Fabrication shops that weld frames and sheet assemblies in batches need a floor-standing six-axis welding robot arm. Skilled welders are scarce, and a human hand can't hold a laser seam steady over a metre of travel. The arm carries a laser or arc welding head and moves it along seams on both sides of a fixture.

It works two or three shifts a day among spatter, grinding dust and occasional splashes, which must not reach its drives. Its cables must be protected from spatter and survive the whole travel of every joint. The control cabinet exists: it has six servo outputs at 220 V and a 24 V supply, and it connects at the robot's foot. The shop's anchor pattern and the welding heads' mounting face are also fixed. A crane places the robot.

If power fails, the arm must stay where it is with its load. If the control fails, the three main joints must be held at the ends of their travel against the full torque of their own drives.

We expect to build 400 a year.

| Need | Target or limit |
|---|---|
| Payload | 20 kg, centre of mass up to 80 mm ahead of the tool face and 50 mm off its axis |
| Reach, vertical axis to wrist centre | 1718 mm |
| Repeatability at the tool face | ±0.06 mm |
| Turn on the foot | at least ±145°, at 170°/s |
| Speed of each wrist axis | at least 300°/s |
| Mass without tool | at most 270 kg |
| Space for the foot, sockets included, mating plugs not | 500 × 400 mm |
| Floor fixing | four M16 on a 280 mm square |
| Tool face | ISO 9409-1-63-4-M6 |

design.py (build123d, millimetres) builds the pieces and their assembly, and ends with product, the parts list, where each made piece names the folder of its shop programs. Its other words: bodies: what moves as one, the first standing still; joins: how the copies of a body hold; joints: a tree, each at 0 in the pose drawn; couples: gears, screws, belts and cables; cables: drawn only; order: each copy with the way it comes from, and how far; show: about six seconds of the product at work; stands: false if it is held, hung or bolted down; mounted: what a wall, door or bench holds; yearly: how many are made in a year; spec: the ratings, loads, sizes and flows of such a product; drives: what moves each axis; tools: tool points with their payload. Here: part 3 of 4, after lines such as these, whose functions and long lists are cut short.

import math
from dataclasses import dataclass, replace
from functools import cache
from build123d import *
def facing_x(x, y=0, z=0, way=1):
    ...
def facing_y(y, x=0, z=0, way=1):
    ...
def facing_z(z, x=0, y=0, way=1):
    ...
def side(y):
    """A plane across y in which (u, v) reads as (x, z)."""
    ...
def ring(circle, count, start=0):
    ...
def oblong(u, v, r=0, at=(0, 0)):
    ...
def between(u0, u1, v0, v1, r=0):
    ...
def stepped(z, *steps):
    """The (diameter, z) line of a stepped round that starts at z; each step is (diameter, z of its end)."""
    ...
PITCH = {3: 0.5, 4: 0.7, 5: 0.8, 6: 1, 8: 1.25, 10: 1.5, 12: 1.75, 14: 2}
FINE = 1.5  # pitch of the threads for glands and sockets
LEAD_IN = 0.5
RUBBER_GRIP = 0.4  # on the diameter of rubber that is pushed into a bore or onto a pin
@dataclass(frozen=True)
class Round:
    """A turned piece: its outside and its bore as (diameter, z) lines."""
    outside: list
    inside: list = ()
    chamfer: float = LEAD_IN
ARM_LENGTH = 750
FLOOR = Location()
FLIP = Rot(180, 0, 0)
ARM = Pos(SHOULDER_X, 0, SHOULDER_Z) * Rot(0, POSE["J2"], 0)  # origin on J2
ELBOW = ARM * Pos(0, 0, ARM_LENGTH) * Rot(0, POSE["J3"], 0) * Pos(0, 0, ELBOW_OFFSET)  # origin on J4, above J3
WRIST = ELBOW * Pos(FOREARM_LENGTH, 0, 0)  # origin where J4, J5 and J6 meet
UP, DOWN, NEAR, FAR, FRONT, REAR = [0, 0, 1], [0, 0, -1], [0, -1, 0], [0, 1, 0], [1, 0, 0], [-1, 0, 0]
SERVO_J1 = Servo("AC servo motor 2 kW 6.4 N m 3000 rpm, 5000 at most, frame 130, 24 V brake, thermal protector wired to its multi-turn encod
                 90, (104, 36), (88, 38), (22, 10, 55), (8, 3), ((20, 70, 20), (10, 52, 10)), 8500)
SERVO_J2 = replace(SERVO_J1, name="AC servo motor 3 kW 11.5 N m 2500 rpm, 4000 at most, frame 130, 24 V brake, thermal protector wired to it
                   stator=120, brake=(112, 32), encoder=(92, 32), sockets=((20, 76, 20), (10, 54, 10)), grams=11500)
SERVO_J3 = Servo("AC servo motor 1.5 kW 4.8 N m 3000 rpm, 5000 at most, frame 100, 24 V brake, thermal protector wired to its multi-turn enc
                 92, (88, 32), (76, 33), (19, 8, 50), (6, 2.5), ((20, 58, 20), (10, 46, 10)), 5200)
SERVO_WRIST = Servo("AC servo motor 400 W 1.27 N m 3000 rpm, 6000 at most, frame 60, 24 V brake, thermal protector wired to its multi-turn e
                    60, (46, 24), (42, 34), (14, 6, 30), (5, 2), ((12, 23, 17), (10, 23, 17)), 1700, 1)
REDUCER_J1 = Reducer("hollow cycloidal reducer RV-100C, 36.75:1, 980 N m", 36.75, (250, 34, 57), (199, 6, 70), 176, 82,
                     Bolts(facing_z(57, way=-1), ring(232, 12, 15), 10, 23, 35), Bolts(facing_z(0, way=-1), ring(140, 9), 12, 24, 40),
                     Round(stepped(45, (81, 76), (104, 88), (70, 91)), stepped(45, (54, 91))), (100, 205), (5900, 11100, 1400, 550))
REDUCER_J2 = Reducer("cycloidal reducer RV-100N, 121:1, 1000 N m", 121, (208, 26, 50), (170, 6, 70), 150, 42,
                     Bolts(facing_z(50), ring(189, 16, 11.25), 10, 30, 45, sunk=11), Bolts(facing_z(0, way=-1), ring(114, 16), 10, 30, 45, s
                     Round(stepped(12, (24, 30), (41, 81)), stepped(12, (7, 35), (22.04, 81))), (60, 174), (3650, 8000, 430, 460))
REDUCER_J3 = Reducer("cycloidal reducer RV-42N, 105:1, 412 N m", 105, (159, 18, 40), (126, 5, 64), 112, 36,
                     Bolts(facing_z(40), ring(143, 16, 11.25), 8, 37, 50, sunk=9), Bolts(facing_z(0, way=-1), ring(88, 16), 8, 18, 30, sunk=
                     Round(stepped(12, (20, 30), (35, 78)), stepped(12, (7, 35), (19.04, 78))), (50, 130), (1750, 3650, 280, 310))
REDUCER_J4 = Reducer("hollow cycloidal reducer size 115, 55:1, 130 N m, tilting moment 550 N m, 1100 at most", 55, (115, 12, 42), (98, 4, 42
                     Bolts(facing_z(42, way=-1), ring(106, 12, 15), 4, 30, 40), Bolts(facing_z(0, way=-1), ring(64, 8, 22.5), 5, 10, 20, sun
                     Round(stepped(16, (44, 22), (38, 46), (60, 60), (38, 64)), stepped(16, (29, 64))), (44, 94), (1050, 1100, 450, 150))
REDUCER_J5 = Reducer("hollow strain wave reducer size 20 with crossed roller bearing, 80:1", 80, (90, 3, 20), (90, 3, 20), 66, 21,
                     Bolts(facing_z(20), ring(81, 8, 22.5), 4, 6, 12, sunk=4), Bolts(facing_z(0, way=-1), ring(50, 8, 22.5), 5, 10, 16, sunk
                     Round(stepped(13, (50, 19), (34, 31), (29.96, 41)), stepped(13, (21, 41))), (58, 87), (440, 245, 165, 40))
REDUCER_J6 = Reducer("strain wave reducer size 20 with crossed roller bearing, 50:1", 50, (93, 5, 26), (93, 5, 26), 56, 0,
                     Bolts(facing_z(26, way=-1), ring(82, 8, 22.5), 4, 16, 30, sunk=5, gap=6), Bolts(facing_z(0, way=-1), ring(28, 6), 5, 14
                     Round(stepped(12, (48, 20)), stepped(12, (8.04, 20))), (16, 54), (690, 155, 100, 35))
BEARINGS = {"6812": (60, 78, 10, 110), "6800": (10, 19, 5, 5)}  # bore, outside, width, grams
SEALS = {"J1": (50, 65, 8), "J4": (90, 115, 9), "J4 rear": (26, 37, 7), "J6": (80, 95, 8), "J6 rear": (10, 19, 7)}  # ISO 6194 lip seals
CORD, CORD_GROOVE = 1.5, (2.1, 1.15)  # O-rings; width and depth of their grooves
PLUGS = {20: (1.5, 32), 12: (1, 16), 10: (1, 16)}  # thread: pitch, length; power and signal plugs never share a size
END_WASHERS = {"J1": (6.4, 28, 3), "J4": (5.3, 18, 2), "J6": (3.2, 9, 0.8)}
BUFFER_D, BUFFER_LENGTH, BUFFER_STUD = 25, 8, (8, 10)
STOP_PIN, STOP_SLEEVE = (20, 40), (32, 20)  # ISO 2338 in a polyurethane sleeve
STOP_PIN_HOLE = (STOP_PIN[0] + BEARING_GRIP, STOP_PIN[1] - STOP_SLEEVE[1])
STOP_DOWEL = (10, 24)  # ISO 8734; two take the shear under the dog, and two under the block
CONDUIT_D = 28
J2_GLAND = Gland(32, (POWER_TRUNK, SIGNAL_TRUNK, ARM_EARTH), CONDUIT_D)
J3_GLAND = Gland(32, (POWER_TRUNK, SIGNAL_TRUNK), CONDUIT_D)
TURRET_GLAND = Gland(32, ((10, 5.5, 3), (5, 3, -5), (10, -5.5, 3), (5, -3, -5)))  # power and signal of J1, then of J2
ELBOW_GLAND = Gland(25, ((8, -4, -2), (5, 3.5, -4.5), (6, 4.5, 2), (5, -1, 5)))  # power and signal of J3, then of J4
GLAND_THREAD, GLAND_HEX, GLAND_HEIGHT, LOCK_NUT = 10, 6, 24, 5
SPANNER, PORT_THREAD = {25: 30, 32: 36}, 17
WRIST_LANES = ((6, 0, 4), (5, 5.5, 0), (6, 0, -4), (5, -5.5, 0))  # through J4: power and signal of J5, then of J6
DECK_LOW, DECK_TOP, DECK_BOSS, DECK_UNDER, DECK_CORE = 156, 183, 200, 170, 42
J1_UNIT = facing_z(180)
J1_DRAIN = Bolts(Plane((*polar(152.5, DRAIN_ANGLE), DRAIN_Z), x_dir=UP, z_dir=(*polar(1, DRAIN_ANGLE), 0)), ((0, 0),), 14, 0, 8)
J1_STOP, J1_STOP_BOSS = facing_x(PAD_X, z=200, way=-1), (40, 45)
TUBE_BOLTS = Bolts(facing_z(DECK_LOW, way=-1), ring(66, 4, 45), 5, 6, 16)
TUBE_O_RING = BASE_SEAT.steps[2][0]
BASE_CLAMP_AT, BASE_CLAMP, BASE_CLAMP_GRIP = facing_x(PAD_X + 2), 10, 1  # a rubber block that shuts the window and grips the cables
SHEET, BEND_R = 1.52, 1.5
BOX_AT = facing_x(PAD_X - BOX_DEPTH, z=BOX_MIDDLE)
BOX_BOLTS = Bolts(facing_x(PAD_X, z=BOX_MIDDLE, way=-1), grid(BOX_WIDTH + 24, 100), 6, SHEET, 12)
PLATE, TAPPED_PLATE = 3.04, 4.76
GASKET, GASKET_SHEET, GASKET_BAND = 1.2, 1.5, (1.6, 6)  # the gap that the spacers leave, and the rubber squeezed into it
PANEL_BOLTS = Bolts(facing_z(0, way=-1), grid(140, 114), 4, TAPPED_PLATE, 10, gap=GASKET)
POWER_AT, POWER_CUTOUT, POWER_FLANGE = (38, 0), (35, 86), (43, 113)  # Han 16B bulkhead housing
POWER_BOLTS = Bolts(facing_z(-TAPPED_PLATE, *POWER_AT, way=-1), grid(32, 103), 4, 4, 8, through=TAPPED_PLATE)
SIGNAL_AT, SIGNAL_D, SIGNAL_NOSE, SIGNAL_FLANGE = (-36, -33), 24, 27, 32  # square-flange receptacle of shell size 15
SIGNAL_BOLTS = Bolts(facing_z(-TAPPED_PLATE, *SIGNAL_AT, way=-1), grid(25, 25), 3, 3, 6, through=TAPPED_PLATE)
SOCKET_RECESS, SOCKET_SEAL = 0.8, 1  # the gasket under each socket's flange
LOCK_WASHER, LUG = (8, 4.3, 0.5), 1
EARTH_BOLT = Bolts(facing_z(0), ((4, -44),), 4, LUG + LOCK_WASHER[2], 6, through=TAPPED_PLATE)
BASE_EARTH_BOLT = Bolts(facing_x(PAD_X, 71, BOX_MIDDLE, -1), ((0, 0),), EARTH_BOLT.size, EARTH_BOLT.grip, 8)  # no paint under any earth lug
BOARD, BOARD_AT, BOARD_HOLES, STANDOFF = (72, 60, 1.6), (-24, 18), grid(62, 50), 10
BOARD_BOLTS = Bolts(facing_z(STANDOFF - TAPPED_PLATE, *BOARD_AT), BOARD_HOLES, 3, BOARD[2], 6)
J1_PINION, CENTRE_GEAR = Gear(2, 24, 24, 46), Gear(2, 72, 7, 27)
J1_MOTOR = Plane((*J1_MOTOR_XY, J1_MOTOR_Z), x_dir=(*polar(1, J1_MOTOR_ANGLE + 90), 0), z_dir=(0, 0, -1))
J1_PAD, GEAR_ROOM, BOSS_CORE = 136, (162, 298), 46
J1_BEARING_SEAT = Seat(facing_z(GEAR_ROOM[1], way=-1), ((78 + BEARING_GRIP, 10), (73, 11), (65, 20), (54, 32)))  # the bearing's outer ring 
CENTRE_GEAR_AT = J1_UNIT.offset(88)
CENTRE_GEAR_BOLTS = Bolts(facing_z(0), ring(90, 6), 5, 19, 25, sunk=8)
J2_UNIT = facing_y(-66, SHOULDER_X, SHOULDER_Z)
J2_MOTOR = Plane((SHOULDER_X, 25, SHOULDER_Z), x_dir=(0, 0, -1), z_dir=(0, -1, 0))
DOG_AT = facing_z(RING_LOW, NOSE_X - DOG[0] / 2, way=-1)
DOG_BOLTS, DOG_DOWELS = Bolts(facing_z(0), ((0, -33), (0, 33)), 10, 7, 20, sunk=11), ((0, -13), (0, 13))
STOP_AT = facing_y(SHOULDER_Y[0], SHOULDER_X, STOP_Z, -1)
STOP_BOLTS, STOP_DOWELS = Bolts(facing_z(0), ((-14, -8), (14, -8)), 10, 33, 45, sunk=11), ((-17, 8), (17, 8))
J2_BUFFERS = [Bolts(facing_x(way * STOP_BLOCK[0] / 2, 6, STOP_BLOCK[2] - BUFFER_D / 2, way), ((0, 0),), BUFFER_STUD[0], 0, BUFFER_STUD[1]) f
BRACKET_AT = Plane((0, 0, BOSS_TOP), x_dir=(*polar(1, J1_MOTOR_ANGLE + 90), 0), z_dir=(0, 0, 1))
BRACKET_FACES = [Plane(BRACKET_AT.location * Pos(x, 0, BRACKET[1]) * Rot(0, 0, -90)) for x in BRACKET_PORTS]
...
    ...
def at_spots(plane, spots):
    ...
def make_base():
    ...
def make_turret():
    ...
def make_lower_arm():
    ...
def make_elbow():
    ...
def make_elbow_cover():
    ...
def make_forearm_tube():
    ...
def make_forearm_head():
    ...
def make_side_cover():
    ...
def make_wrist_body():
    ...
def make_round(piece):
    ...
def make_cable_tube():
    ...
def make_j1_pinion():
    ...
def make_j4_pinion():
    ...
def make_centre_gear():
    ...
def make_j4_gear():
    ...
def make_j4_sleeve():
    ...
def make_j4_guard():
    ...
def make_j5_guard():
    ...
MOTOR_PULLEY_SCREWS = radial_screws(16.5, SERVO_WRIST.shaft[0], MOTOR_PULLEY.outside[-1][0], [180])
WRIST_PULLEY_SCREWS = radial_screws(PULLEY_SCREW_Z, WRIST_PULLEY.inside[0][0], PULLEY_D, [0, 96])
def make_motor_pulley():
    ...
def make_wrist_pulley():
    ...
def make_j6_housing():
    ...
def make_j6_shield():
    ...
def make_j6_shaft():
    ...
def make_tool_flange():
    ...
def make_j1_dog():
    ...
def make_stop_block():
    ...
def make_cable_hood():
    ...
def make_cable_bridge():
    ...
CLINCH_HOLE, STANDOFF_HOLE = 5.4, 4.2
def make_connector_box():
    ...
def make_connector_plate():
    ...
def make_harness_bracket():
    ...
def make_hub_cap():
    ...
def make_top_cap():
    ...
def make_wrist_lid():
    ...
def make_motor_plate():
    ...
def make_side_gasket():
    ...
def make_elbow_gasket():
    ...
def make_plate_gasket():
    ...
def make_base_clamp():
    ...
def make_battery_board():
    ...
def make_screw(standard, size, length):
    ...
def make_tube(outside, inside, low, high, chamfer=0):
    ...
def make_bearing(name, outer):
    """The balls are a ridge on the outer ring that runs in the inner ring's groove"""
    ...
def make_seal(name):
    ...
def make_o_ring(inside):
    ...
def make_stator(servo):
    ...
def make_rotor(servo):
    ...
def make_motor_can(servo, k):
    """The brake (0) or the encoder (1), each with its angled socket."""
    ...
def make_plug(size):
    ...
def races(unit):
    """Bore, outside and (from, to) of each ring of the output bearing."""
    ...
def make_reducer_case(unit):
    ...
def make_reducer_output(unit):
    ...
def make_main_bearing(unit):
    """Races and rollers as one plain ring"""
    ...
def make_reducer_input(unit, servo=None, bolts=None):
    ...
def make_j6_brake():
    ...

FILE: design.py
def make_j6_brake_disc():
    low, high = J6_FLATS[0]
    with BuildPart() as part:
        turned(Round(stepped(low + 1, (12, 0), (25, 4), (12, high)), stepped(low + 1, (8.04, high)), 0))
        prism(between(J6_FLAT + 0.02, 5, -3, 3), facing_z(low + 1), high - low - 1)
    return part.part


def make_j6_encoder():
    d, low, high = ENCODER
    with BuildPart() as part:
        drum(d, high, low, edge=1)
        drum(20, high, low + 1.5, mode=Mode.SUBTRACT)
        prism(between(-28, -16.2, -7, 1), facing_z(low + 2), 7)
        clear(ENCODER_BOLTS)
    return part.part


def make_j6_encoder_disc():
    return make_round(Round(stepped(-22, (19, -20), (10, -12)), stepped(-22, (6.03, -12)), 0))


def make_belt():
    """HTD 5M: a band round both pulleys, with its teeth drawn on the straight runs only"""
    span = math.hypot(*J5_MOTOR_AT)
    with BuildPart() as part:
        with BuildSketch():
            with Locations((span / 2, 0)):
                SlotCenterToCenter(span, PULLEY_D + 3.4)
                SlotCenterToCenter(span, PULLEY_D, mode=Mode.SUBTRACT)
                with GridLocations(BELT_PITCH, PULLEY_D - 1, int(span // BELT_PITCH) - 6, 2):
                    Circle(1.5)
        extrude(amount=BELT_WIDTH)
    return part.part


def make_buffer():
    with BuildPart() as part:
        drum(BUFFER_D, 0, BUFFER_LENGTH, edge=2)
        drum(BUFFER_STUD[0], 0, -BUFFER_STUD[1], edge=-0.6)
    return part.part


def make_spacer(bolts):
    return make_tube(2 * bolts.size, bolts.size + 0.1, 0, GASKET)


POWER_BODY = inset(oblong(*POWER_CUTOUT, 3.5), 0.5)


def make_power_socket():
    width, length = POWER_CUTOUT
    with BuildPart() as part:
        prism(oblong(*POWER_FLANGE, 4), Plane.XY, POWER_BOLTS.grip)
        prism(oblong(POWER_FLANGE[0], length + 8, 5), Plane.XY, 28)
        prism(inset(POWER_BODY, -3.6), Plane.XY, SOCKET_RECESS, mode=Mode.SUBTRACT)
        prism(POWER_BODY, facing_z(SOCKET_RECESS), -18 - SOCKET_RECESS)
        prism(oblong(width + 2, length + 2, 3), facing_z(28), -16, mode=Mode.SUBTRACT)
        with Locations(facing_z(12)), GridLocations(9, 7, 3, 11):
            Cylinder(1.25, 10, align=(Align.CENTER, Align.CENTER, Align.MIN))
        clear(replace(POWER_BOLTS, face=Plane.XY))
    return part.part


def make_power_seal():
    with BuildPart() as part:
        prism(inset(POWER_BODY, -2.8), Plane.XY, SOCKET_SEAL)
        prism(POWER_BODY, Plane.XY, SOCKET_SEAL, mode=Mode.SUBTRACT)
    return part.part


def make_signal_socket():
    with BuildPart() as part:
        prism(oblong(SIGNAL_FLANGE, SIGNAL_FLANGE, 3), Plane.XY, SIGNAL_BOLTS.grip)
        drum(SIGNAL_FLANGE - 0.6, 0, SOCKET_RECESS, mode=Mode.SUBTRACT)
        spun([(0, -14), *stepped(-14, (SIGNAL_D, SIGNAL_BOLTS.grip), (SIGNAL_NOSE, 20)), (SIGNAL_NOSE - 4, 20), (SIGNAL_NOSE - 4, 8), (0, 8)])
        clear(replace(SIGNAL_BOLTS, face=Plane.XY))
    return part.part


def make_user_socket():
    with BuildPart() as part:
        spun([(0, -9), *stepped(-9, (USER_THREAD, 0), (26, 3), (23, 13)), (19, 13), (19, 4), (0, 4)])
    return part.part


def lanes_through(lanes, low, high):
    for d, u, v in lanes:
        drum(d, low, high, facing_z(0, u, v), mode=Mode.SUBTRACT)


def make_gland(gland):
    with BuildPart() as part:
        drum(gland.thread, 0, -GLAND_THREAD, edge=-0.8)
        prism(ring(SPANNER[gland.thread] / math.cos(math.pi / 6), 6), Plane.XY, GLAND_HEX)
        drum(SPANNER[gland.thread] - 1, GLAND_HEX, GLAND_HEIGHT, edge=2.5)
        lanes_through(gland.lanes, -GLAND_THREAD, GLAND_HEIGHT)
        if gland.conduit:
            drum(gland.conduit, GLAND_HEIGHT / 2, GLAND_HEIGHT, mode=Mode.SUBTRACT)
    return part.part


def make_lock_nut(size):
    with BuildPart() as part:
        prism(ring(SPANNER[size] / math.cos(math.pi / 6), 6), Plane.XY, LOCK_NUT)
        drum(size, 0, LOCK_NUT, mode=Mode.SUBTRACT)
    return part.part


def make_harness_clamp():
    outside, low, high = HARNESS_CLAMP
    with BuildPart() as part:
        turned(Round(stepped(low, (outside, high))))
        lanes_through(WRIST_LANES, low, high)
    return part.part


def make_j6_block():
    with BuildPart() as part:
        prism(oblong(*J6_BLOCK[:2], 3), Plane.XY, J6_BLOCK[2])
        for size, mouth in J6_SOCKETS:
            drum(size, 0, -0.6 * size, mouth, mode=Mode.SUBTRACT)
        clear(J6_BLOCK_BOLTS)
    return part.part


def make_junction():
    with BuildPart() as part:
        prism(oblong(*JUNCTION[:2], 2), Plane.XY, JUNCTION[2])
        clear(replace(JUNCTION_BOLTS, face=Plane.XY, sunk=JUNCTION[2]))
    return part.part


def make_earth_lug():
    with BuildPart() as part:
        prism(between(-4, 4, -4, 14, 3.5), Plane.XY, LUG)
        drum(4.5, 7, 15, facing_y(0, 0, 2.5))
        clear(replace(EARTH_BOLT, spots=((0, 0),)))
    return part.part


def make_clinch_nut():
    return make_round(Round(stepped(-0.9, (CLINCH_HOLE, 0), (7.9, 2)), stepped(-0.9, (PANEL_BOLTS.size, 2)), 0))


def make_dowel(size):
    return make_round(Round(stepped(0, size), chamfer=size[0] / 10))


# ================================================================ where the small pieces lie
def turned_to(plane, like, angle=0):
    """The plane, with its x along that of another and turned on by an angle."""
    return Plane(plane.origin, x_dir=like.x_dir, z_dir=plane.z_dir).location * Rot(0, 0, angle)


def o_ring_place(face):
    return face * Pos(0, 0, -CORD_GROOVE[1] / 2)


ALONG_J6 = WRIST * facing_x(0).location
TOOL_FLANGE_AT = ALONG_J6 * Pos(0, 0, J6_UNIT.origin.X)
MOTORS = {"J1": (SERVO_J1, J1_MOTOR.location), "J2": (SERVO_J2, J2_MOTOR.location), "J3": (SERVO_J3, ELBOW * J3_MOTOR.location),
          "J4": (SERVO_WRIST, ELBOW * J4_MOTOR.location), "J5": (SERVO_WRIST, WRIST * J5_MOTOR.location)}
REDUCERS = {"J1": (REDUCER_J1, J1_UNIT.location), "J2": (REDUCER_J2, J2_UNIT.location), "J3": (REDUCER_J3, ELBOW * J3_UNIT.location),
            "J4": (REDUCER_J4, ELBOW * J4_UNIT.location), "J5": (REDUCER_J5, WRIST * J5_UNIT.location), "J6": (REDUCER_J6, WRIST * J6_UNIT.location)}
MOTOR_AT = {axis: place for axis, (_, place) in MOTORS.items()}
UNIT_AT = {axis: place for axis, (_, place) in REDUCERS.items()}
J2_OUTPUT_AT = ARM * facing_y(J2_UNIT.origin.Y).location
J3_OUTPUT_AT = ARM * facing_y(J3_UNIT.origin.Y, z=ARM_LENGTH).location
J1_GEAR_AT = CENTRE_GEAR_AT.location * Rot(0, 0, 180 / CENTRE_GEAR.teeth)  # a tooth stands in the pinion's gap
J1_INPUT_AT = UNIT_AT["J1"] * Rot(0, 0, 180 / CENTRE_GEAR.teeth)
J1_GEAR_THREADS = CENTRE_GEAR_BOLTS.on(facing_z(CENTRE_GEAR_AT.origin.Z - J1_UNIT.origin.Z))
J4_GEAR_THREADS = J4_GEAR_BOLTS.on(facing_z(J4_UNIT.origin.X - J4_GEAR_AT.origin.X))
MOTOR_PULLEY_AT = MOTOR_AT["J5"] * Pos(0, 0, SERVO_WRIST.shaft[1] + MOTOR_PULLEY.outside[-1][1]) * FLIP
WRIST_PULLEY_AT = UNIT_AT["J5"] * Pos(0, 0, REDUCER_J5.drive.outside[-2][1])
BELT_AT = WRIST * side(BELT_Y).location * Rot(0, 0, BELT_ANGLE)
PANEL_AT = BOX_AT.offset(-GASKET).location
BOARD_PLACE = PANEL_AT * BOARD_BOLTS.face.location
PINION_SCREWS = {"J1": SERVO_J1.end_bolt(END_WASHERS["J1"][2], 16), "J4": SERVO_WRIST.end_bolt(END_WASHERS["J4"][2], 16)}
GLANDS = {"J2 conduit gland": (J2_GLAND, [BRACKET_FACES[0].location, ARM * ARM_PORTS[0].location]),
          "J3 conduit gland": (J3_GLAND, [ARM * ARM_PORTS[1].location, ELBOW * ELBOW_PORTS[0][0].location]),
          "Turret gland": (TURRET_GLAND, [BRACKET_FACES[1].location]), "Elbow gland": (ELBOW_GLAND, [ELBOW * ELBOW_PORTS[1][0].location])}
STOP_PLACES = [J1_STOP.location, ARM * J3_STOP.location]
LUG_PLACES = [PANEL_AT * EARTH_BOLT.places()[0], ELBOW * BONDING_BOLT.places()[0], ALONG_J6 * J6_EARTH_BOLT.places()[0] * Rot(0, 0, 90),
              BASE_EARTH_BOLT.places()[0] * Rot(0, 0, 180), ARM * ARM_EARTH_BOLT.places()[0] * Rot(0, 0, -170)]
STOP_DOWEL_PLACES = [place * Pos(0, 0, -STOP_DOWEL[1] / 2) for place in (*at_spots(DOG_AT, DOG_DOWELS), *at_spots(STOP_AT, STOP_DOWELS))]
SQUEEZED = Pos(0, 0, (GASKET - GASKET_SHEET) / 2)
DOWEL_PLACES = [ELBOW * facing_x(x - DOWEL[1] / 2, *at).location for x, at in ((ROOT_X, ROOT_DOWEL), (SPLIT_X, SPLIT_DOWEL))]
SEAL_PLACES = {"J1": J1_BEARING_SEAT.face.offset(-J1_BEARING_SEAT.steps[2][1]).location * FLIP * Pos(0, 0, -SEALS["J1"][2]),
               "J4": ELBOW * J4_SEAT.face.offset(-SEALS["J4"][2]).location,
               "J4 rear": ELBOW * J4_SEAT.face.offset(SEALS["J4 rear"][2] - J4_SEAT.steps[2][1]).location * FLIP,
               "J6": ALONG_J6 * Pos(0, 0, J6_HOUSING.outside[-1][1] - SEALS["J6"][2]),
               "J6 rear": ALONG_J6 * Pos(0, 0, J6_SHIELD.inside[-1][1]) * FLIP}
BEARING_PLACES = {"J1": [facing_z(GEAR_ROOM[1]).location], "J6": [ALONG_J6 * Pos(0, 0, J6_HOUSING.inside[0][1]), ALONG_J6 * Pos(0, 0, J6_SHAFT.outside[8][1])]}


def as_plug(bolts, depth=0):
    """Set screws, with their tops this far under the face."""
    return replace(bolts, standard="ISO4026", grip=-depth, length=min(bolts.length, max(bolts.size, 10)))


# Screws are class 12.9 at the reducers and stops and 8.8 elsewhere, and go in with medium threadlocker; plugs go in with thread sealant.
# name: the pattern, the frame that it is given in, and the body that it moves with
SCREWS = {
    "J1 output screw": (REDUCER_J1.output_bolts, UNIT_AT["J1"], "base"),
    "Cable tube screw": (TUBE_BOLTS, FLOOR, "base"),
    "J1 drain plug": (as_plug(J1_DRAIN), FLOOR, "base"),
    "Base earth screw": (BASE_EARTH_BOLT, FLOOR, "base"),
    "Box screw": (BOX_BOLTS, FLOOR, "base"),
    "Plate screw": (PANEL_BOLTS, PANEL_AT, "base"),
    "Power socket screw": (POWER_BOLTS, PANEL_AT, "base"),
    "Signal socket screw": (SIGNAL_BOLTS, PANEL_AT, "base"),
    "Earth screw": (EARTH_BOLT, PANEL_AT, "base"),
    "Board screw": (BOARD_BOLTS, PANEL_AT, "base"),
    "J1 case screw": (REDUCER_J1.case_bolts, UNIT_AT["J1"], "turret"),
    "Centre gear screw": (CENTRE_GEAR_BOLTS, J1_GEAR_AT, "J1 input"),
    "J1 pinion screw": (PINION_SCREWS["J1"], MOTOR_AT["J1"], "J1 rotor"),
    "J1 motor screw": (SERVO_J1.bolts, MOTOR_AT["J1"], "turret"),
    "J1 grease plug": (as_plug(J1_GREASE), FLOOR, "turret"),
    "Dog screw": (DOG_BOLTS, DOG_AT.location, "turret"),
    "Stop block screw": (STOP_BOLTS, STOP_AT.location, "turret"),
    "Bracket screw": (BRACKET_BOLTS, BRACKET_AT.location, "turret"),
    "J2 case screw": (REDUCER_J2.case_bolts, UNIT_AT["J2"], "turret"),
    "J2 motor screw": (SERVO_J2.bolts, MOTOR_AT["J2"], "turret"),
    "J2 input screw": (SERVO_J2.end_bolt(23, 35), MOTOR_AT["J2"], "J2 rotor"),
    "J2 grease plug": (as_plug(J2_GREASE), FLOOR, "turret"),
    "J2 output screw": (REDUCER_J2.output_bolts, J2_OUTPUT_AT, "lower arm"),
    "Hub cap screw": (CAP_BOLTS[0], ARM, "lower arm"),
    "Top cap screw": (CAP_BOLTS[1], ARM, "lower arm"),
    "Hood screw": (HOOD_BOLTS, ARM * HOOD_AT.location, "lower arm"),
    "Arm earth screw": (ARM_EARTH_BOLT, ARM, "lower arm"),
    "J3 output screw": (REDUCER_J3.output_bolts, J3_OUTPUT_AT, "lower arm"),
    "J3 case screw": (REDUCER_J3.case_bolts, UNIT_AT["J3"], "elbow"),
    "J3 motor screw": (SERVO_J3.bolts, MOTOR_AT["J3"], "elbow"),
    "J3 input screw": (SERVO_J3.end_bolt(23, 35), MOTOR_AT["J3"], "J3 rotor"),
    "J3 grease plug": (as_plug(J3_GREASE), ELBOW, "elbow"),
    "J4 case screw": (REDUCER_J4.case_bolts, UNIT_AT["J4"], "elbow"),
    "J4 gear screw": (J4_GEAR_THREADS, UNIT_AT["J4"], "J4 input"),
    "J4 pinion screw": (PINION_SCREWS["J4"], MOTOR_AT["J4"], "J4 rotor"),
    "J4 motor screw": (SERVO_WRIST.bolts, MOTOR_AT["J4"], "elbow"),
    "J4 grease plug": (as_plug(J4_GREASE), ELBOW, "elbow"),
    "J4 vent plug": (as_plug(J4_VENT), ELBOW, "elbow"),
    "Junction screw": (JUNCTION_BOLTS, ELBOW, "elbow"),
    "Bonding screw": (BONDING_BOLT, ELBOW, "elbow"),
    "Elbow cover screw": (ELBOW_COVER_BOLTS, ELBOW, "elbow"),
    "J4 output screw": (REDUCER_J4.output_bolts, UNIT_AT["J4"], "forearm"),
    "Root screw": (ROOT_BOLTS, ELBOW, "forearm"),
    "Head screw": (SPLIT_BOLTS, ELBOW, "forearm"),
    "Access plug": (as_plug(ACCESS_PLUGS, -2), WRIST, "forearm"),
    "J5 case screw": (REDUCER_J5.case_bolts, UNIT_AT["J5"], "forearm"),
    "J5 motor screw": (J5_MOTOR_BOLTS, MOTOR_AT["J5"], "forearm"),
    "Motor plate screw": (PLATE_BOLTS, WRIST, "forearm"),
    "Motor pulley screw": (as_plug(replace(MOTOR_PULLEY_SCREWS[0], length=6)), MOTOR_PULLEY_AT, "J5 rotor"),
    "First wrist pulley screw": (as_plug(replace(WRIST_PULLEY_SCREWS[0], length=6), WRIST_PULLEY_SCREWS[0].length - 5.98), WRIST_PULLEY_AT, "J5 input"),
    "Second wrist pulley screw": (as_plug(replace(WRIST_PULLEY_SCREWS[1], length=6), WRIST_PULLEY_SCREWS[1].length - 5.98), WRIST_PULLEY_AT, "J5 input"),
    "Bridge screw": (BRIDGE_BOLTS, WRIST * BRIDGE_AT.location, "forearm"),
    "J6 block screw": (J6_BLOCK_BOLTS, WRIST * J6_BLOCK_AT.location, "forearm"),
    "Side cover screw": (SIDE_COVER_BOLTS, WRIST, "forearm"),
    "J5 output screw": (REDUCER_J5.output_bolts, UNIT_AT["J5"], "wrist"),
    "J6 case screw": (REDUCER_J6.case_bolts, UNIT_AT["J6"], "wrist"),
    "Brake screw": (BRAKE_BOLTS, ALONG_J6, "wrist"),
    "Encoder screw": (ENCODER_BOLTS, ALONG_J6, "wrist"),
    "J6 earth screw": (J6_EARTH_BOLT, ALONG_J6, "wrist"),
    "J6 input screw": (J6_END_BOLT, ALONG_J6, "J6 rotor"),
    "Lid screw": (LID_BOLTS, WRIST, "wrist"),
    "J6 output screw": (REDUCER_J6.output_bolts, UNIT_AT["J6"], "flange"),
    "J6 grease plug": (as_plug(J6_GREASE), TOOL_FLANGE_AT, "flange"),
    "J6 vent plug": (as_plug(J6_VENT), TOOL_FLANGE_AT, "flange"),
}


def screws(name):
    bolts, frame, _ = SCREWS[name]
    return [frame * place * make_screw(bolts.standard, bolts.size, bolts.length) for place in bolts.places(bolts.grip)]


def placed(places, piece):
    return [place * piece for place in places]


def end_washer(axis):
    inside, outside, thickness = END_WASHERS[axis]
    bolts, frame, _ = SCREWS["J6 input screw" if axis == "J6" else f"{axis} pinion screw"]
    return frame * bolts.face.location * make_tube(outside, inside, 0, thickness)


def main_bearings(axis):
    unit, place = REDUCERS[axis]
    return placed([place * Pos(0, 0, low) for low, _ in races(unit)[2]], make_main_bearing(unit))


def output_o_ring(axis):
    unit, place = REDUCERS[axis]
    return o_ring_place(place * FLIP) * make_o_ring(unit.o_rings[0])


def case_o_ring(axis):
    unit, place = REDUCERS[axis]
    return o_ring_place(place * Pos(0, 0, unit.rim[2])) * make_o_ring(unit.o_rings[1])


def motor_o_ring(axis):
    servo, place = MOTORS[axis]
    return o_ring_place(place) * make_o_ring(servo.pilot[0])


SOCKETS = [*((axis, size, place * mouth.location) for axis, (servo, place) in MOTORS.items() for mouth, (size, _, _) in zip(servo.mouths, servo.sockets)),
           *(("J6", size, WRIST * J6_BLOCK_AT.location * mouth.location) for size, mouth in J6_SOCKETS)]
PLUG_PLACES = {size: [(axis, place) for axis, thread_d, place in SOCKETS if thread_d == size] for size in PLUGS}


def glands(name):
    gland, places = GLANDS[name]
    return placed(places, make_gland(gland))


if __name__ == "__main__":
    wrist_motors = [MOTOR_AT["J4"], MOTOR_AT["J5"]]
    assembly = Compound(children=[
        # base and connector box
        FLOOR * make_base(),  # Base-1
        Pos(0, 0, DECK_LOW) * make_cable_tube(),  # Cable tube-1
        o_ring_place(TUBE_BOLTS.face.location) * make_o_ring(TUBE_O_RING),  # Cable tube O-ring-1
        BASE_CLAMP_AT.location * make_base_clamp(),  # Base clamp-1
        BOX_AT.location * make_connector_box(),  # Connector box-1
        PANEL_AT * SQUEEZED * make_plate_gasket(),  # Plate gasket-1
        *placed([PANEL_AT * Pos(*spot) for spot in PANEL_BOLTS.spots], make_spacer(PANEL_BOLTS)),  # Plate spacer
        PANEL_AT * make_connector_plate(),  # Connector plate-1
        *placed(at_spots(BOX_AT.offset(SHEET), PANEL_BOLTS.spots), make_clinch_nut()),  # Clinch nut
        *placed([PANEL_AT * place for place in BOARD_BOLTS.places(-STANDOFF)], make_tube(STANDOFF_HOLE, BOARD_BOLTS.size, 0, STANDOFF)),  # Standoff
        BOARD_PLACE * make_battery_board(),  # Battery board-1
        PANEL_AT * POWER_BOLTS.face.location * make_power_seal(),  # Power seal-1
        PANEL_AT * SIGNAL_BOLTS.face.location * make_tube(SIGNAL_FLANGE - 2, SIGNAL_D, 0, SOCKET_SEAL),  # Signal seal-1
        PANEL_AT * POWER_BOLTS.face.location * make_power_socket(),  # Power socket-1
        PANEL_AT * SIGNAL_BOLTS.face.location * make_signal_socket(),  # Signal socket-1
        *placed(LUG_PLACES, make_earth_lug()),  # Earth lug
        *placed([place * Pos(0, 0, LUG) for place in LUG_PLACES], make_tube(*LOCK_WASHER[:2], 0, LOCK_WASHER[2])),  # Lock washer
        # J1 and turret
        UNIT_AT["J1"] * make_reducer_case(REDUCER_J1),  # J1 reducer case-1
        UNIT_AT["J1"] * make_reducer_output(REDUCER_J1),  # J1 reducer output-1
        J1_INPUT_AT * make_reducer_input(REDUCER_J1, bolts=J1_GEAR_THREADS),  # J1 reducer input-1
        *main_bearings("J1"),  # J1 main bearing
        J1_GEAR_AT * make_centre_gear(),  # Centre gear-1
        BEARING_PLACES["J1"][0] * make_bearing("6812", True),  # Gear bearing outer-1
        BEARING_PLACES["J1"][0] * make_bearing("6812", False),  # Gear bearing inner-1
        SEAL_PLACES["J1"] * make_seal("J1"),  # J1 seal-1
        FLOOR * make_turret(),  # Turret-1
        MOTOR_AT["J1"] * make_stator(SERVO_J1),  # J1 motor stator-1
        MOTOR_AT["J1"] * make_rotor(SERVO_J1),  # J1 motor rotor-1
        MOTOR_AT["J1"] * make_motor_can(SERVO_J1, 0),  # J1 motor brake-1
        MOTOR_AT["J1"] * make_motor_can(SERVO_J1, 1),  # J1 motor encoder-1
        MOTOR_AT["J1"] * Pos(0, 0, SERVO_J1.shaft[1]) * make_j1_pinion(),  # J1 pinion-1
        end_washer("J1"),  # J1 end washer-1
        DOG_AT.location * make_j1_dog(),  # J1 dog-1
        STOP_AT.location * make_stop_block(),  # Stop block-1
        BRACKET_AT.location * make_harness_bracket(),  # Harness bracket-1
        # J2 and lower arm
        UNIT_AT["J2"] * make_reducer_case(REDUCER_J2),  # J2 reducer case-1
        J2_OUTPUT_AT * make_reducer_output(REDUCER_J2),  # J2 reducer output-1
        turned_to(J2_UNIT, J2_MOTOR) * make_reducer_input(REDUCER_J2, SERVO_J2),  # J2 reducer input-1
        *main_bearings("J2"),  # J2 main bearing
        MOTOR_AT["J2"] * make_stator(SERVO_J2),  # J2 motor stator-1
        MOTOR_AT["J2"] * make_rotor(SERVO_J2),  # J2 motor rotor-1
        MOTOR_AT["J2"] * make_motor_can(SERVO_J2, 0),  # J2 motor brake-1
        MOTOR_AT["J2"] * make_motor_can(SERVO_J2, 1),  # J2 motor encoder-1
        ARM * make_lower_arm(),  # Lower arm-1
        ARM * CAP_BOLTS[0].face.location * make_hub_cap(),  # Hub cap-1
        ARM * CAP_BOLTS[1].face.location * make_top_cap(),  # Top cap-1
        ARM * HOOD_AT.location * make_cable_hood(),  # Cable hood-1
        # J3 and elbow
        UNIT_AT["J3"] * make_reducer_case(REDUCER_J3),  # J3 reducer case-1

        J3_OUTPUT_AT * make_reducer_output(REDUCER_J3),  # J3 reducer output-1
        ELBOW * turned_to(J3_UNIT, J3_MOTOR) * make_reducer_input(REDUCER_J3, SERVO_J3),  # J3 reducer input-1
        *main_bearings("J3"),  # J3 main bearing
        MOTOR_AT["J3"] * make_stator(SERVO_J3),  # J3 motor stator-1
        MOTOR_AT["J3"] * make_rotor(SERVO_J3),  # J3 motor rotor-1
        MOTOR_AT["J3"] * make_motor_can(SERVO_J3, 0),  # J3 motor brake-1
        MOTOR_AT["J3"] * make_motor_can(SERVO_J3, 1),  # J3 motor encoder-1
        ELBOW * make_elbow(),  # Elbow-1
        ELBOW * side(SEAM_Y).location * SQUEEZED * make_elbow_gasket(),  # Elbow gasket-1
        *placed([ELBOW * place for place in ELBOW_COVER_BOLTS.places()], make_spacer(ELBOW_COVER_BOLTS)),  # Elbow spacer
        ELBOW * make_elbow_cover(),  # Elbow cover-1
        ELBOW * USER_PORT.location * make_user_socket(),  # User socket-1
        ELBOW * JUNCTION_BOLTS.face.location * make_junction(),  # Junction-1
        # J4, and the motors of J4 and J5
        *placed(wrist_motors, make_stator(SERVO_WRIST)),  # Wrist motor stator
        *placed(wrist_motors, make_rotor(SERVO_WRIST)),  # Wrist motor rotor
        *placed(wrist_motors, make_motor_can(SERVO_WRIST, 0)),  # Wrist motor brake
        *placed(wrist_motors, make_motor_can(SERVO_WRIST, 1)),  # Wrist motor encoder
        MOTOR_AT["J4"] * Pos(0, 0, SERVO_WRIST.shaft[1]) * make_j4_pinion(),  # J4 pinion-1
        end_washer("J4"),  # J4 end washer-1
        ELBOW * J4_GEAR_AT.location * make_j4_gear(),  # J4 gear-1
        UNIT_AT["J4"] * make_reducer_case(REDUCER_J4),  # J4 reducer case-1
        UNIT_AT["J4"] * make_reducer_output(REDUCER_J4),  # J4 reducer output-1
        UNIT_AT["J4"] * make_reducer_input(REDUCER_J4, bolts=J4_GEAR_THREADS),  # J4 reducer input-1
        *main_bearings("J4"),  # J4 main bearing
        ELBOW * SLEEVE_AT.location * make_j4_sleeve(),  # J4 sleeve-1
        SEAL_PLACES["J4"] * make_seal("J4"),  # J4 seal-1
        SEAL_PLACES["J4 rear"] * make_seal("J4 rear"),  # J4 rear seal-1
        ELBOW * facing_x(J4_GUARD_X, way=-1).location * make_j4_guard(),  # J4 guard tube-1
        # forearm and J5
        ELBOW * make_forearm_tube(),  # Forearm tube-1
        ELBOW * facing_x(0).location * make_harness_clamp(),  # Harness clamp-1
        WRIST * make_forearm_head(),  # Forearm head-1
        *placed(DOWEL_PLACES, make_dowel(DOWEL)),  # Dowel
        WRIST * PLATE_BOLTS.face.location * make_motor_plate(),  # Motor plate-1
        MOTOR_PULLEY_AT * make_motor_pulley(),  # Motor pulley-1
        WRIST_PULLEY_AT * make_wrist_pulley(),  # Wrist pulley-1
        BELT_AT * make_belt(),  # Belt-1
        WRIST * BRIDGE_AT.location * make_cable_bridge(),  # Cable bridge-1
        WRIST * J6_BLOCK_AT.location * make_j6_block(),  # J6 socket block-1
        WRIST * side(CHEEK_OUT).location * SQUEEZED * make_side_gasket(),  # Side gasket-1
        *placed([WRIST * place for place in SIDE_COVER_BOLTS.places()], make_spacer(SIDE_COVER_BOLTS)),  # Side spacer
        WRIST * make_side_cover(),  # Side cover-1
        UNIT_AT["J5"] * make_reducer_case(REDUCER_J5),  # J5 reducer case-1
        UNIT_AT["J5"] * make_reducer_output(REDUCER_J5),  # J5 reducer output-1
        UNIT_AT["J5"] * make_reducer_input(REDUCER_J5),  # J5 reducer input-1
        *main_bearings("J5"),  # J5 main bearing
        # wrist and J6
        WRIST * make_wrist_body(),  # Wrist body-1
        WRIST * J5_GUARD_AT.location * make_j5_guard(),  # J5 guard tube-1
        WRIST * LID_BOLTS.face.location * make_wrist_lid(),  # Wrist lid-1
        ALONG_J6 * make_j6_housing(),  # J6 housing-1
        ALONG_J6 * make_tube(*J6_STATOR, LEAD_IN),  # J6 motor stator-1
        ALONG_J6 * make_tube(*J6_MAGNET),  # J6 motor rotor-1
        ALONG_J6 * make_j6_shaft(),  # J6 shaft-1
        ALONG_J6 * make_j6_shield(),  # J6 shield-1
        SEAL_PLACES["J6 rear"] * make_seal("J6 rear"),  # J6 rear seal-1
        *placed(BEARING_PLACES["J6"], make_bearing("6800", True)),  # Shaft bearing outer
        *placed(BEARING_PLACES["J6"], make_bearing("6800", False)),  # Shaft bearing inner
        ALONG_J6 * make_j6_brake(),  # J6 brake-1
        ALONG_J6 * make_j6_brake_disc(),  # J6 brake disc-1
        ALONG_J6 * make_j6_encoder(),  # J6 encoder-1
        ALONG_J6 * make_j6_encoder_disc(),  # J6 encoder disc-1
        UNIT_AT["J6"] * make_reducer_case(REDUCER_J6),  # J6 reducer case-1
        UNIT_AT["J6"] * make_reducer_output(REDUCER_J6),  # J6 reducer output-1
        UNIT_AT["J6"] * make_reducer_input(REDUCER_J6),  # J6 reducer input-1
        end_washer("J6"),  # J6 end washer-1
        *main_bearings("J6"),  # J6 main bearing
        SEAL_PLACES["J6"] * make_seal("J6"),  # J6 seal-1
        TOOL_FLANGE_AT * make_tool_flange(),  # Tool flange-1
        # stops, glands, plugs and O-rings
        *placed([STOP_AT.location * bolts.face.location for bolts in J2_BUFFERS], make_buffer()),  # Buffer
        *placed([place * Pos(0, 0, -STOP_PIN_HOLE[1]) for place in STOP_PLACES], make_dowel(STOP_PIN)),  # Stop pin
        *placed(STOP_PLACES, make_tube(STOP_SLEEVE[0], STOP_PIN[0] - RUBBER_GRIP, 0, STOP_SLEEVE[1])),  # Stop sleeve
        *placed(STOP_DOWEL_PLACES, make_dowel(STOP_DOWEL)),  # Stop dowel
        *glands("J2 conduit gland"),  # J2 conduit gland
        *glands("J3 conduit gland"),  # J3 conduit gland
        *glands("Turret gland"),  # Turret gland
        *glands("Elbow gland"),  # Elbow gland
        *placed([face.offset(-PLATE - LOCK_NUT).location for face in BRACKET_FACES], make_lock_nut(J2_GLAND.thread)),  # Gland nut
        *placed([place for _, place in PLUG_PLACES[20]], make_plug(20)),  # Large plug
        *placed([place for _, place in PLUG_PLACES[12]], make_plug(12)),  # Medium plug
        *placed([place for _, place in PLUG_PLACES[10]], make_plug(10)),  # Small plug
        output_o_ring("J1"),  # J1 output O-ring-1
        output_o_ring("J2"),  # J2 output O-ring-1
        output_o_ring("J3"),  # J3 output O-ring-1
        output_o_ring("J4"),  # J4 output O-ring-1
        output_o_ring("J5"),  # J5 output O-ring-1
        output_o_ring("J6"),  # J6 output O-ring-1
        case_o_ring("J1"),  # J1 case O-ring-1
        case_o_ring("J2"),  # J2 case O-ring-1
        case_o_ring("J3"),  # J3 case O-ring-1
        case_o_ring("J4"),  # J4 case O-ring-1
        case_o_ring("J5"),  # J5 case O-ring-1
        case_o_ring("J6"),  # J6 case O-ring-1
        motor_o_ring("J1"),  # J1 motor O-ring-1
        motor_o_ring("J2"),  # J2 motor O-ring-1
        motor_o_ring("J3"),  # J3 motor O-ring-1
        motor_o_ring("J4"),  # J4 motor O-ring-1
        # screws
        *screws("J1 output screw"),  # J1 output screw
        *screws("Cable tube screw"),  # Cable tube screw
        *screws("J1 drain plug"),  # J1 drain plug
        *screws("Base earth screw"),  # Base earth screw
        *screws("Box screw"),  # Box screw
        *screws("Plate screw"),  # Plate screw
        *screws("Power socket screw"),  # Power socket screw
        *screws("Signal socket screw"),  # Signal socket screw
        *screws("Earth screw"),  # Earth screw
        *screws("Board screw"),  # Board screw
        *screws("J1 case screw"),  # J1 case screw
        *screws("Centre gear screw"),  # Centre gear screw
        *screws("J1 pinion screw"),  # J1 pinion screw
        *screws("J1 motor screw"),  # J1 motor screw
        *screws("J1 grease plug"),  # J1 grease plug
        *screws("Dog screw"),  # Dog screw
        *screws("Stop block screw"),  # Stop block screw
        *screws("Bracket screw"),  # Bracket screw
        *screws("J2 case screw"),  # J2 case screw
        *screws("J2 motor screw"),  # J2 motor screw
        *screws("J2 input screw"),  # J2 input screw
        *screws("J2 grease plug"),  # J2 grease plug
        *screws("J2 output screw"),  # J2 output screw
        *screws("Hub cap screw"),  # Hub cap screw
        *screws("Top cap screw"),  # Top cap screw
        *screws("Hood screw"),  # Hood screw
        *screws("Arm earth screw"),  # Arm earth screw
        *screws("J3 output screw"),  # J3 output screw
        *screws("J3 case screw"),  # J3 case screw
        *screws("J3 motor screw"),  # J3 motor screw
        *screws("J3 input screw"),  # J3 input screw
        *screws("J3 grease plug"),  # J3 grease plug
        *screws("J4 case screw"),  # J4 case screw
        *screws("J4 gear screw"),  # J4 gear screw
        *screws("J4 pinion screw"),  # J4 pinion screw
        *screws("J4 motor screw"),  # J4 motor screw
        *screws("J4 grease plug"),  # J4 grease plug
        *screws("J4 vent plug"),  # J4 vent plug
        *screws("Junction screw"),  # Junction screw
        *screws("Bonding screw"),  # Bonding screw
        *screws("Elbow cover screw"),  # Elbow cover screw
        *screws("J4 output screw"),  # J4 output screw
        *screws("Root screw"),  # Root screw
        *screws("Head screw"),  # Head screw
        *screws("Access plug"),  # Access plug
        *screws("J5 case screw"),  # J5 case screw
        *screws("J5 motor screw"),  # J5 motor screw
        *screws("Motor plate screw"),  # Motor plate screw
        *screws("Motor pulley screw"),  # Motor pulley screw
        *screws("First wrist pulley screw"),  # First wrist pulley screw
        *screws("Second wrist pulley screw"),  # Second wrist pulley screw
        *screws("Bridge screw"),  # Bridge screw
        *screws("J6 block screw"),  # J6 block screw
        *screws("Side cover screw"),  # Side cover screw
        *screws("J5 output screw"),  # J5 output screw
        *screws("J6 case screw"),  # J6 case screw
        *screws("Brake screw"),  # Brake screw
        *screws("Encoder screw"),  # Encoder screw
        *screws("J6 earth screw"),  # J6 earth screw
        *screws("J6 input screw"),  # J6 input screw
        *screws("Lid screw"),  # Lid screw
        *screws("J6 output screw"),  # J6 output screw
        *screws("J6 grease plug"),  # J6 grease plug
        *screws("J6 vent plug"),  # J6 vent plug
    ])


# ================================================================ the product
def way(place, local=(0, 0, 1)):
    return [round(c, 6) for c in (place * Pos(*local)).position - place.position]


def spot(place, local=(0, 0, 0)):
    return [round(c, 4) for c in (place * Pos(*local)).position]


def back(direction):
    return [-c for c in direction]


def copies(name, *numbers):
    count = len(SCREWS[name][0].spots) if name in SCREWS else 1
    return [f"{name}-{k}" for k in numbers or range(1, count + 1)]


def each(*names):
    return [copy for name in names for copy in copies(name)]


def made(name, material, finish):
    return {name: {"folder": name.lower().replace(" ", "_"), "material": material, "finish": finish}}


def bought(name, grams, finish="steel", material="steel", threads=()):
    return {"bought": name, "grams": round(grams, 1), "finish": finish, "material": material, **({"threads": list(threads)} if threads else {})}


def thread(male, d, pitch, place, length):
    return {"male": male, "d": d, "pitch": pitch, "from": spot(place), "to": spot(place, (0, 0, -length))}


def tapped(bolts):
    return [thread(False, bolts.size, PITCH[bolts.size], place, bolts.thread) for place in bolts.places()]


def servo_pieces(name, servo):
    sockets = [[thread(False, size, PLUGS[size][0], mouth.location, 0.6 * size)] for mouth, (size, _, _) in zip(servo.mouths, servo.sockets)]
    return {f"{name} stator": bought(servo.name, 0.56 * servo.grams, "black paint"),
            f"{name} rotor": bought(servo.name, 0.24 * servo.grams, threads=tapped(servo.end_bolt(0, 15))),
            f"{name} brake": bought(servo.name, 0.15 * servo.grams, "black paint", threads=sockets[0]),
            f"{name} encoder": bought(servo.name, 0.05 * servo.grams, "black paint", "aluminium", sockets[1])}


def reducer_pieces(axis, gear_threads=None):
    unit = REDUCERS[axis][0]
    return {f"{axis} reducer case": bought(unit.name, unit.grams[0], "blackened steel", threads=tapped(unit.case_bolts) if unit.case_bolts.face.z_dir.Z > 0 else ()),
            f"{axis} reducer output": bought(unit.name, unit.grams[1], "blackened steel", threads=tapped(unit.output_bolts)),
            f"{axis} reducer input": bought(unit.name, unit.grams[2], threads=tapped(gear_threads) if gear_threads else ()),
            f"{axis} main bearing": bought(unit.name, unit.grams[3])}


def bearing_pieces(name, size):
    inside, outside, width, grams = BEARINGS[size]
    title = f"deep groove ball bearing {size}-2RS C3, {inside} x {outside} x {width}"
    return {f"{name} {race}": bought(title, share * grams) for race, share in (("outer", 0.7), ("inner", 0.3))}


ORANGE, RUBBER = "#e8722e paint", "black rubber"
IRON, CAST_ALUMINIUM, GEAR_STEEL, ALUMINIUM = "ductile iron", "aluminium A356", "case-hardening steel 16MnCr5", "aluminium 6061-T6"
J6_MOTOR = "frameless servo motor 220 V 300 W 0.64 N m, 1.9 N m peak, 5000 rpm, 58 x 30, thermal protector"
J6_BRAKE = "spring-applied brake 24 V 6 W 1 N m"
J6_ENCODER = "multi-turn absolute encoder kit 17 bit 5 V"
PAINTED_SCREWS = ("Box screw", "Dog screw", "Stop block screw", "Hub cap screw", "Top cap screw", "Elbow cover screw", "Side cover screw", "Lid screw", "Access plug",
                  "J4 grease plug", "J4 vent plug", "J1 grease plug", "J1 drain plug")
O_RINGS = {"Cable tube O-ring": TUBE_O_RING,
           **{f"{axis} output O-ring": unit.o_rings[0] for axis, (unit, _) in REDUCERS.items()},
           **{f"{axis} case O-ring": unit.o_rings[1] for axis, (unit, _) in REDUCERS.items()},
           **{f"{axis} motor O-ring": servo.pilot[0] for axis, (servo, _) in MOTORS.items() if axis != "J5"}}
PIECES = {
    **made("Base", IRON, ORANGE), **made("Turret", IRON, ORANGE), **made("Lower arm", IRON, ORANGE),
    # the foundry delivers the four aluminium links solution-treated and aged to T6
    **made("Elbow", CAST_ALUMINIUM, ORANGE), **made("Elbow cover", CAST_ALUMINIUM, ORANGE), **made("Forearm tube", CAST_ALUMINIUM, ORANGE),
    **made("Forearm head", CAST_ALUMINIUM, ORANGE), **made("Side cover", CAST_ALUMINIUM, ORANGE), **made("Wrist body", CAST_ALUMINIUM, ORANGE),
    **made("Cable tube", "steel C45", "blackened steel"), **made("J1 pinion", GEAR_STEEL, "steel"), **made("Centre gear", GEAR_STEEL, "steel"),
    **made("J4 pinion", GEAR_STEEL, "steel"), **made("J4 gear", GEAR_STEEL, "steel"), **made("J4 sleeve", "steel C45", "blackened steel"),
    **made("J4 guard tube", "steel C45", "blackened steel"), **made("J5 guard tube", "acetal (POM)", "white plastic"),
    **made("Motor pulley", ALUMINIUM, "aluminium"), **made("Wrist pulley", ALUMINIUM, "aluminium"),
    **made("J6 housing", ALUMINIUM, ORANGE), **made("J6 shaft", "steel C45", "steel"), **made("Tool flange", "steel C45", "blackened steel"),
    **made("J1 dog", "steel C45", ORANGE), **made("Stop block", "steel C45", ORANGE), **made("Cable hood", "ABS", "black plastic"),
    **made("Connector box", "steel DC01", ORANGE), **made("Connector plate", "steel DC01", "zinc steel"), **made("Harness bracket", "steel DC01", ORANGE),
    **made("Hub cap", "steel DC01", ORANGE), **made("Top cap", "steel DC01", ORANGE), **made("Wrist lid", "steel DC01", ORANGE),
    **made("Motor plate", "steel DC01", "zinc steel"), **made("Elbow gasket", "rubber NBR", RUBBER), **made("Side gasket", "rubber NBR", RUBBER),
    **made("Battery board", "FR4", "green plastic"), **made("J6 shield", ALUMINIUM, "aluminium"), **made("Cable bridge", "PA12", "white plastic"),
    **made("Plate gasket", "rubber NBR", RUBBER), **made("Base clamp", "rubber NBR", RUBBER),
    **servo_pieces("J1 motor", SERVO_J1), **servo_pieces("J2 motor", SERVO_J2), **servo_pieces("J3 motor", SERVO_J3), **servo_pieces("Wrist motor", SERVO_WRIST),
    **reducer_pieces("J1", J1_GEAR_THREADS), **reducer_pieces("J2"), **reducer_pieces("J3"), **reducer_pieces("J4", J4_GEAR_THREADS), **reducer_pieces("J5"),
    **reducer_pieces("J6"),
    **bearing_pieces("Gear bearing", "6812"), **bearing_pieces("Shaft bearing", "6800"),
    "J6 motor stator": bought(J6_MOTOR, 330, "copper"), "J6 motor rotor": bought(J6_MOTOR, 120),
    "J6 brake": bought(J6_BRAKE, 125, threads=tapped(ENCODER_BOLTS)), "J6 brake disc": bought(J6_BRAKE, 15),
    "J6 encoder": bought(J6_ENCODER, 20, "black plastic", "PBT-GF30"), "J6 encoder disc": bought(J6_ENCODER, 4, "aluminium", "aluminium"),
    **{f"{axis} seal": bought(f"radial lip seal {d} x {outside} x {width} NBR", (outside ** 2 - d ** 2) * width / 1000, RUBBER, "rubber NBR")
       for axis, (d, outside, width) in SEALS.items()},
    **{name: {"bought": f"ORING {d}x{CORD}", "material": "rubber NBR", "finish": RUBBER} for name, d in O_RINGS.items()},
    **{f"{axis} end washer": bought(f"shaft end washer {d} x {outside} x {thickness}", outside ** 2 * thickness / 170) for axis, (d, outside, thickness) in END_WASHERS.items()},
    "Belt": bought(f"timing belt HTD 560-5M-{BELT_WIDTH}", 20, RUBBER, "rubber CR"),
    "Buffer": bought(f"polyurethane buffer {BUFFER_D} x {BUFFER_LENGTH}, 90 Shore A, with M{BUFFER_STUD[0]} steel stud", 16, RUBBER, "TPU",
                     [thread(True, BUFFER_STUD[0], PITCH[BUFFER_STUD[0]], Pos(), BUFFER_STUD[1])]),
    "Stop pin": {"bought": f"ISO2338 {STOP_PIN[0]}x{STOP_PIN[1]}"},
    "Stop sleeve": bought(f"polyurethane sleeve {STOP_PIN[0]} x {STOP_SLEEVE[0]} x {STOP_SLEEVE[1]}, 90 Shore A", 12, RUBBER, "TPU"),
    "Stop dowel": bought(f"hardened dowel pin ISO 8734 {STOP_DOWEL[0]} x {STOP_DOWEL[1]}", 15),
    **{name: bought(f"shim ring DIN 988 {bolts.size} x {2 * bolts.size} x {GASKET}", bolts.size ** 2 / 45)
       for name, bolts in (("Elbow spacer", ELBOW_COVER_BOLTS), ("Side spacer", SIDE_COVER_BOLTS), ("Plate spacer", PANEL_BOLTS))},
    **{name: bought(f"cable gland M{gland.thread} x {FINE} IP67 with a {len(gland.lanes)}-hole rubber insert" + f", for conduit {CONDUIT_D}" * bool(gland.conduit),
                    gland.thread, "black plastic", "PA6", [thread(True, gland.thread, FINE, Pos(), GLAND_THREAD)]) for name, (gland, _) in GLANDS.items()},
    "Gland nut": bought(f"lock nut M{J2_GLAND.thread} x {FINE}", 12, "nickel", "brass", [thread(False, J2_GLAND.thread, FINE, Pos(0, 0, LOCK_NUT), LOCK_NUT)]),
    "Large plug": bought("keyed motor power plug, 6 pins, 30 A 630 V", 60, "black plastic", "PA6", [thread(True, 20, PLUGS[20][0], Pos(), 10)]),
    "Medium plug": bought("keyed motor power plug M12, 5 pins and earth, 8 A 630 V", 14, "black plastic", "PA6", [thread(True, 12, PLUGS[12][0], Pos(), 6)]),
    "Small plug": bought("keyed encoder plug, 6 pins and screen, 1 A 30 V", 10, "black plastic", "PA6", [thread(True, 10, PLUGS[10][0], Pos(), 5)]),
    "J6 socket block": bought("potted socket block, M12 power 8 A 630 V and M10 signal 1 A 30 V", 25, "grey plastic", "PA6",
                              [thread(False, size, PLUGS[size][0], mouth.location, 0.6 * size) for size, mouth in J6_SOCKETS]),
    "Power socket": bought("heavy-duty connector Han 16B, bulkhead housing with four modules: 9 pins 40 A, 24 pins 10 A, earth, 250 V", 330, "grey paint", "aluminium"),
    "Signal socket": bought("square-flange signal receptacle, shell size 15, 37 pins", 75, "nickel", "brass"),
    "Power seal": bought("flange gasket for a Han 16B bulkhead housing", 0.9, RUBBER, "rubber NBR"),
    "Signal seal": bought("flange gasket for a receptacle of shell size 15", 0.3, RUBBER, "rubber NBR"),
    "User socket": bought("M23 user receptacle, 9 pins, 24 V 2 A", 40, "nickel", "brass", [thread(True, USER_THREAD, FINE, Pos(), 9)]),
    "Junction": bought("plug-in harness junction block, 48 poles, 16 A 500 V", 70, "grey plastic", "PA6"),
    "Earth lug": bought("crimp ring terminal M4, 1.5 to 2.5 mm2", 2, "tin", "copper"),
    "Lock washer": bought("toothed lock washer DIN 6798 A4.3", 0.1, "zinc steel"),
    "Harness clamp": bought("split rubber cable clamp with four holes, for a 76 mm bore", 45, RUBBER, "rubber EPDM"),
    "Clinch nut": {"bought": f"CLINCH M{PANEL_BOLTS.size}"},
    "Standoff": {"bought": f"STANDOFF M{BOARD_BOLTS.size}x{STANDOFF}"},
    "Dowel": {"bought": f"ISO2338 {DOWEL[0]}x{DOWEL[1]}"},
    **{name: {"bought": f"{bolts.standard} M{bolts.size}x{bolts.length:g}", "finish": ORANGE if name in PAINTED_SCREWS else "blackened steel"}
       for name, (bolts, _, _) in SCREWS.items()},
}
PIECES["Lower arm"]["threads"] = [thread(False, J2_GLAND.thread, FINE, face.location, PORT_THREAD) for face in ARM_PORTS]
PIECES["Elbow"]["threads"] = [thread(False, size, FINE, face.location, PORT_THREAD)
                              for face, size in (*((face, gland.thread) for face, gland, _ in ELBOW_PORTS), (USER_PORT, USER_THREAD))]


def motor(axis, parts=("stator", "brake", "encoder")):
    name, number = ("Wrist motor", int(axis[1]) - 3) if axis in ("J4", "J5") else (f"{axis} motor", 1)
    return [f"{name} {part}-{number}" for part in parts]


def plugs(axis):
    return [f"{name} plug-{k}" for name, size in (("Large", 20), ("Medium", 12), ("Small", 10)) for k, (owner, _) in enumerate(PLUG_PLACES[size], 1) if owner == axis]


def spacers(cover):
    return [name.replace("cover screw", "spacer") for name in copies(f"{cover} cover screw")]


def case(axis):
    return [f"{axis} reducer case-1", *copies(f"{axis} main bearing", *range(1, len(races(REDUCERS[axis][0])[2]) + 1))]


BODIES = {
    "base": ["Base-1"],
    "turret": [*each("Turret", "Gear bearing outer", "J1 seal", "J1 dog", "Stop block", "Harness bracket", "J2 conduit gland", "Turret gland", "J1 case O-ring",
                     "J1 motor O-ring", "J2 case O-ring", "J2 motor O-ring"), *copies("Buffer", 1, 2), *copies("Stop dowel", 1, 2, 3, 4), *copies("Gland nut", 1, 2),
               *case("J1"), *case("J2"), *motor("J1"), *motor("J2"), *plugs("J1"), *plugs("J2")],
    "J1 input": each("J1 reducer input", "Centre gear", "Gear bearing inner"),
    "J1 rotor": each("J1 motor rotor", "J1 pinion", "J1 end washer"),
    "lower arm": [*each("Lower arm", "J2 reducer output", "J2 output O-ring", "Hub cap", "Top cap", "Cable hood", "J3 reducer output", "J3 output O-ring"),
                  "J2 conduit gland-2", "J3 conduit gland-1", "Stop pin-2", "Stop sleeve-2", "Earth lug-5", "Lock washer-5"],
    "J2 rotor": each("J2 motor rotor", "J2 reducer input"),
    "elbow": [*each("Elbow", "Elbow gasket", "Elbow cover", "User socket", "Junction", "J3 case O-ring", "J3 motor O-ring", "J4 case O-ring", "J4 motor O-ring",
                    "J4 seal", "J4 rear seal", "Elbow gland"), "J3 conduit gland-2", "Earth lug-2", "Lock washer-2", *spacers("Elbow"), *case("J3"), *case("J4"),
              *motor("J3"), *motor("J4"), *plugs("J3"), *plugs("J4")],
    "J3 rotor": each("J3 motor rotor", "J3 reducer input"),
    "forearm": [*each("Forearm tube", "Forearm head", "J4 reducer output", "J4 output O-ring", "J4 sleeve", "J4 guard tube", "Motor plate", "Belt", "Harness clamp",
                      "Cable bridge", "J6 socket block", "Side gasket", "Side cover", "J5 case O-ring"), *spacers("Side"), *copies("Dowel", 1, 2), *case("J5"), *motor("J5"),
                *plugs("J5"), *plugs("J6")],
    "J4 input": each("J4 reducer input", "J4 gear"),
    "J4 rotor": [*motor("J4", ["rotor"]), *each("J4 pinion", "J4 end washer")],
    "wrist": [*each("Wrist body", "J5 reducer output", "J5 output O-ring", "J5 guard tube", "Wrist lid", "J6 housing", "J6 motor stator", "J6 brake", "J6 encoder", "J6 seal",
                    "J6 shield", "J6 rear seal", "J6 case O-ring"), *copies("Shaft bearing outer", 1, 2), "Earth lug-3", "Lock washer-3", *case("J6")],
    "J5 input": each("J5 reducer input", "Wrist pulley"),
    "J5 rotor": [*motor("J5", ["rotor"]), "Motor pulley-1"],
    "flange": each("Tool flange", "J6 reducer output", "J6 output O-ring"),
    "J6 rotor": [*each("J6 shaft", "J6 motor rotor", "J6 brake disc", "J6 encoder disc", "J6 reducer input", "J6 end washer"), *copies("Shaft bearing inner", 1, 2)],
}
for screw, (_, _, body) in SCREWS.items():
    BODIES[body] += copies(screw)

AHEAD = way(ELBOW, (1, 0, 0))
LINKS = ["base", "turret", "lower arm", "elbow", "forearm", "wrist", "flange"]
AXES = {"J1": (spot(UNIT_AT["J1"]), UP), "J2": (spot(ARM), FAR), "J3": (spot(ARM, (0, 0, ARM_LENGTH)), FAR), "J4": (spot(ELBOW), AHEAD), "J5": (spot(WRIST), FAR),
        "J6": (spot(WRIST), AHEAD)}
CARRIER = {"J1": "turret", "J2": "turret", "J3": "elbow", "J4": "elbow", "J5": "forearm", "J6": "wrist"}  # the link that carries each motor
RATINGS = {"J1": (560, 1680, 195), "J2": (1000, 2500, 175), "J3": (400, 1029, 180), "J4": (51, 127, 360), "J5": (44, 96, 360), "J6": (25, 73, 550)}  # N m, peak, deg/s


def spindle(axis, name, at=None):
    return {"name": f"{axis} {name}", "type": "hinge", "on": CARRIER[axis], "moves": f"{axis} {name}", "at": at or AXES[axis][0], "axis": AXES[axis][1]}


def reduction(axis, name, hand):
    return {"follows": f"{axis} {name}", "drive": axis, "ratio": hand * REDUCERS[axis][0].ratio, "between": each(f"{axis} reducer input", f"{axis} reducer output"), "unit": True}


def put(names, direction=None, travel=60):
    names = names if isinstance(names, list) else [names if names[0] == "@" else f"{names}-1"]
    return {"put": names, **({"from": direction, "travel": travel} if direction else {})}


def group(name, direction, travel, *steps):
    """Built on the bench, then fitted as one."""
    return [{"group": name, "steps": list(steps)}, put(f"@{name}", direction, travel)]


def screwed(name, further=0):
    bolts, frame, _ = SCREWS[name]
    return put(copies(name), way(frame * bolts.face.location), bolts.length + bolts.sunk + 8 + further)


def plugged(axis):
    return put(plugs(axis), next(way(place) for owner, _, place in SOCKETS if owner == axis), 14)


def earthed(number, screw, further=0):
    """An earth lug, its toothed washer and their screw."""
    direction = way(LUG_PLACES[number - 1])
    return [*(put(copies(name, number), direction, 20 + further) for name in ("Earth lug", "Lock washer")), screwed(screw, further)]


def servo_step(axis):
    return put(motor(axis, ("stator", "rotor", "brake", "encoder")))


def reducer_step(axis, with_input=True):
    return put([*case(axis), f"{axis} reducer output-1", *[f"{axis} reducer input-1"] * with_input])


def bearing_step(name, direction, number=1):
    return put([f"{name} outer-{number}", f"{name} inner-{number}"], direction, 40)


def pinion_motor(axis, direction):
    shaft = back(direction)
    return [*group(f"{axis} motor", direction, 70, servo_step(axis), put(f"{axis} motor O-ring", shaft), put(f"{axis} pinion", shaft), put(f"{axis} end washer", shaft),
                   screwed(f"{axis} pinion screw")), screwed(f"{axis} motor screw")]


def inline_motor(axis):
    return [*group(f"{axis} motor", FAR, 100, servo_step(axis), put(f"{axis} motor O-ring", NEAR), put(f"{axis} reducer input", NEAR), screwed(f"{axis} input screw")),
            screwed(f"{axis} motor screw"), screwed(f"{axis} grease plug", 150)]


def inline_reducer(axis):
    return [*group(f"{axis} reducer", NEAR, 80, reducer_step(axis, False), put(f"{axis} case O-ring", FAR)), screwed(f"{axis} case screw"),
            put(f"{axis} output O-ring", NEAR, 10)]
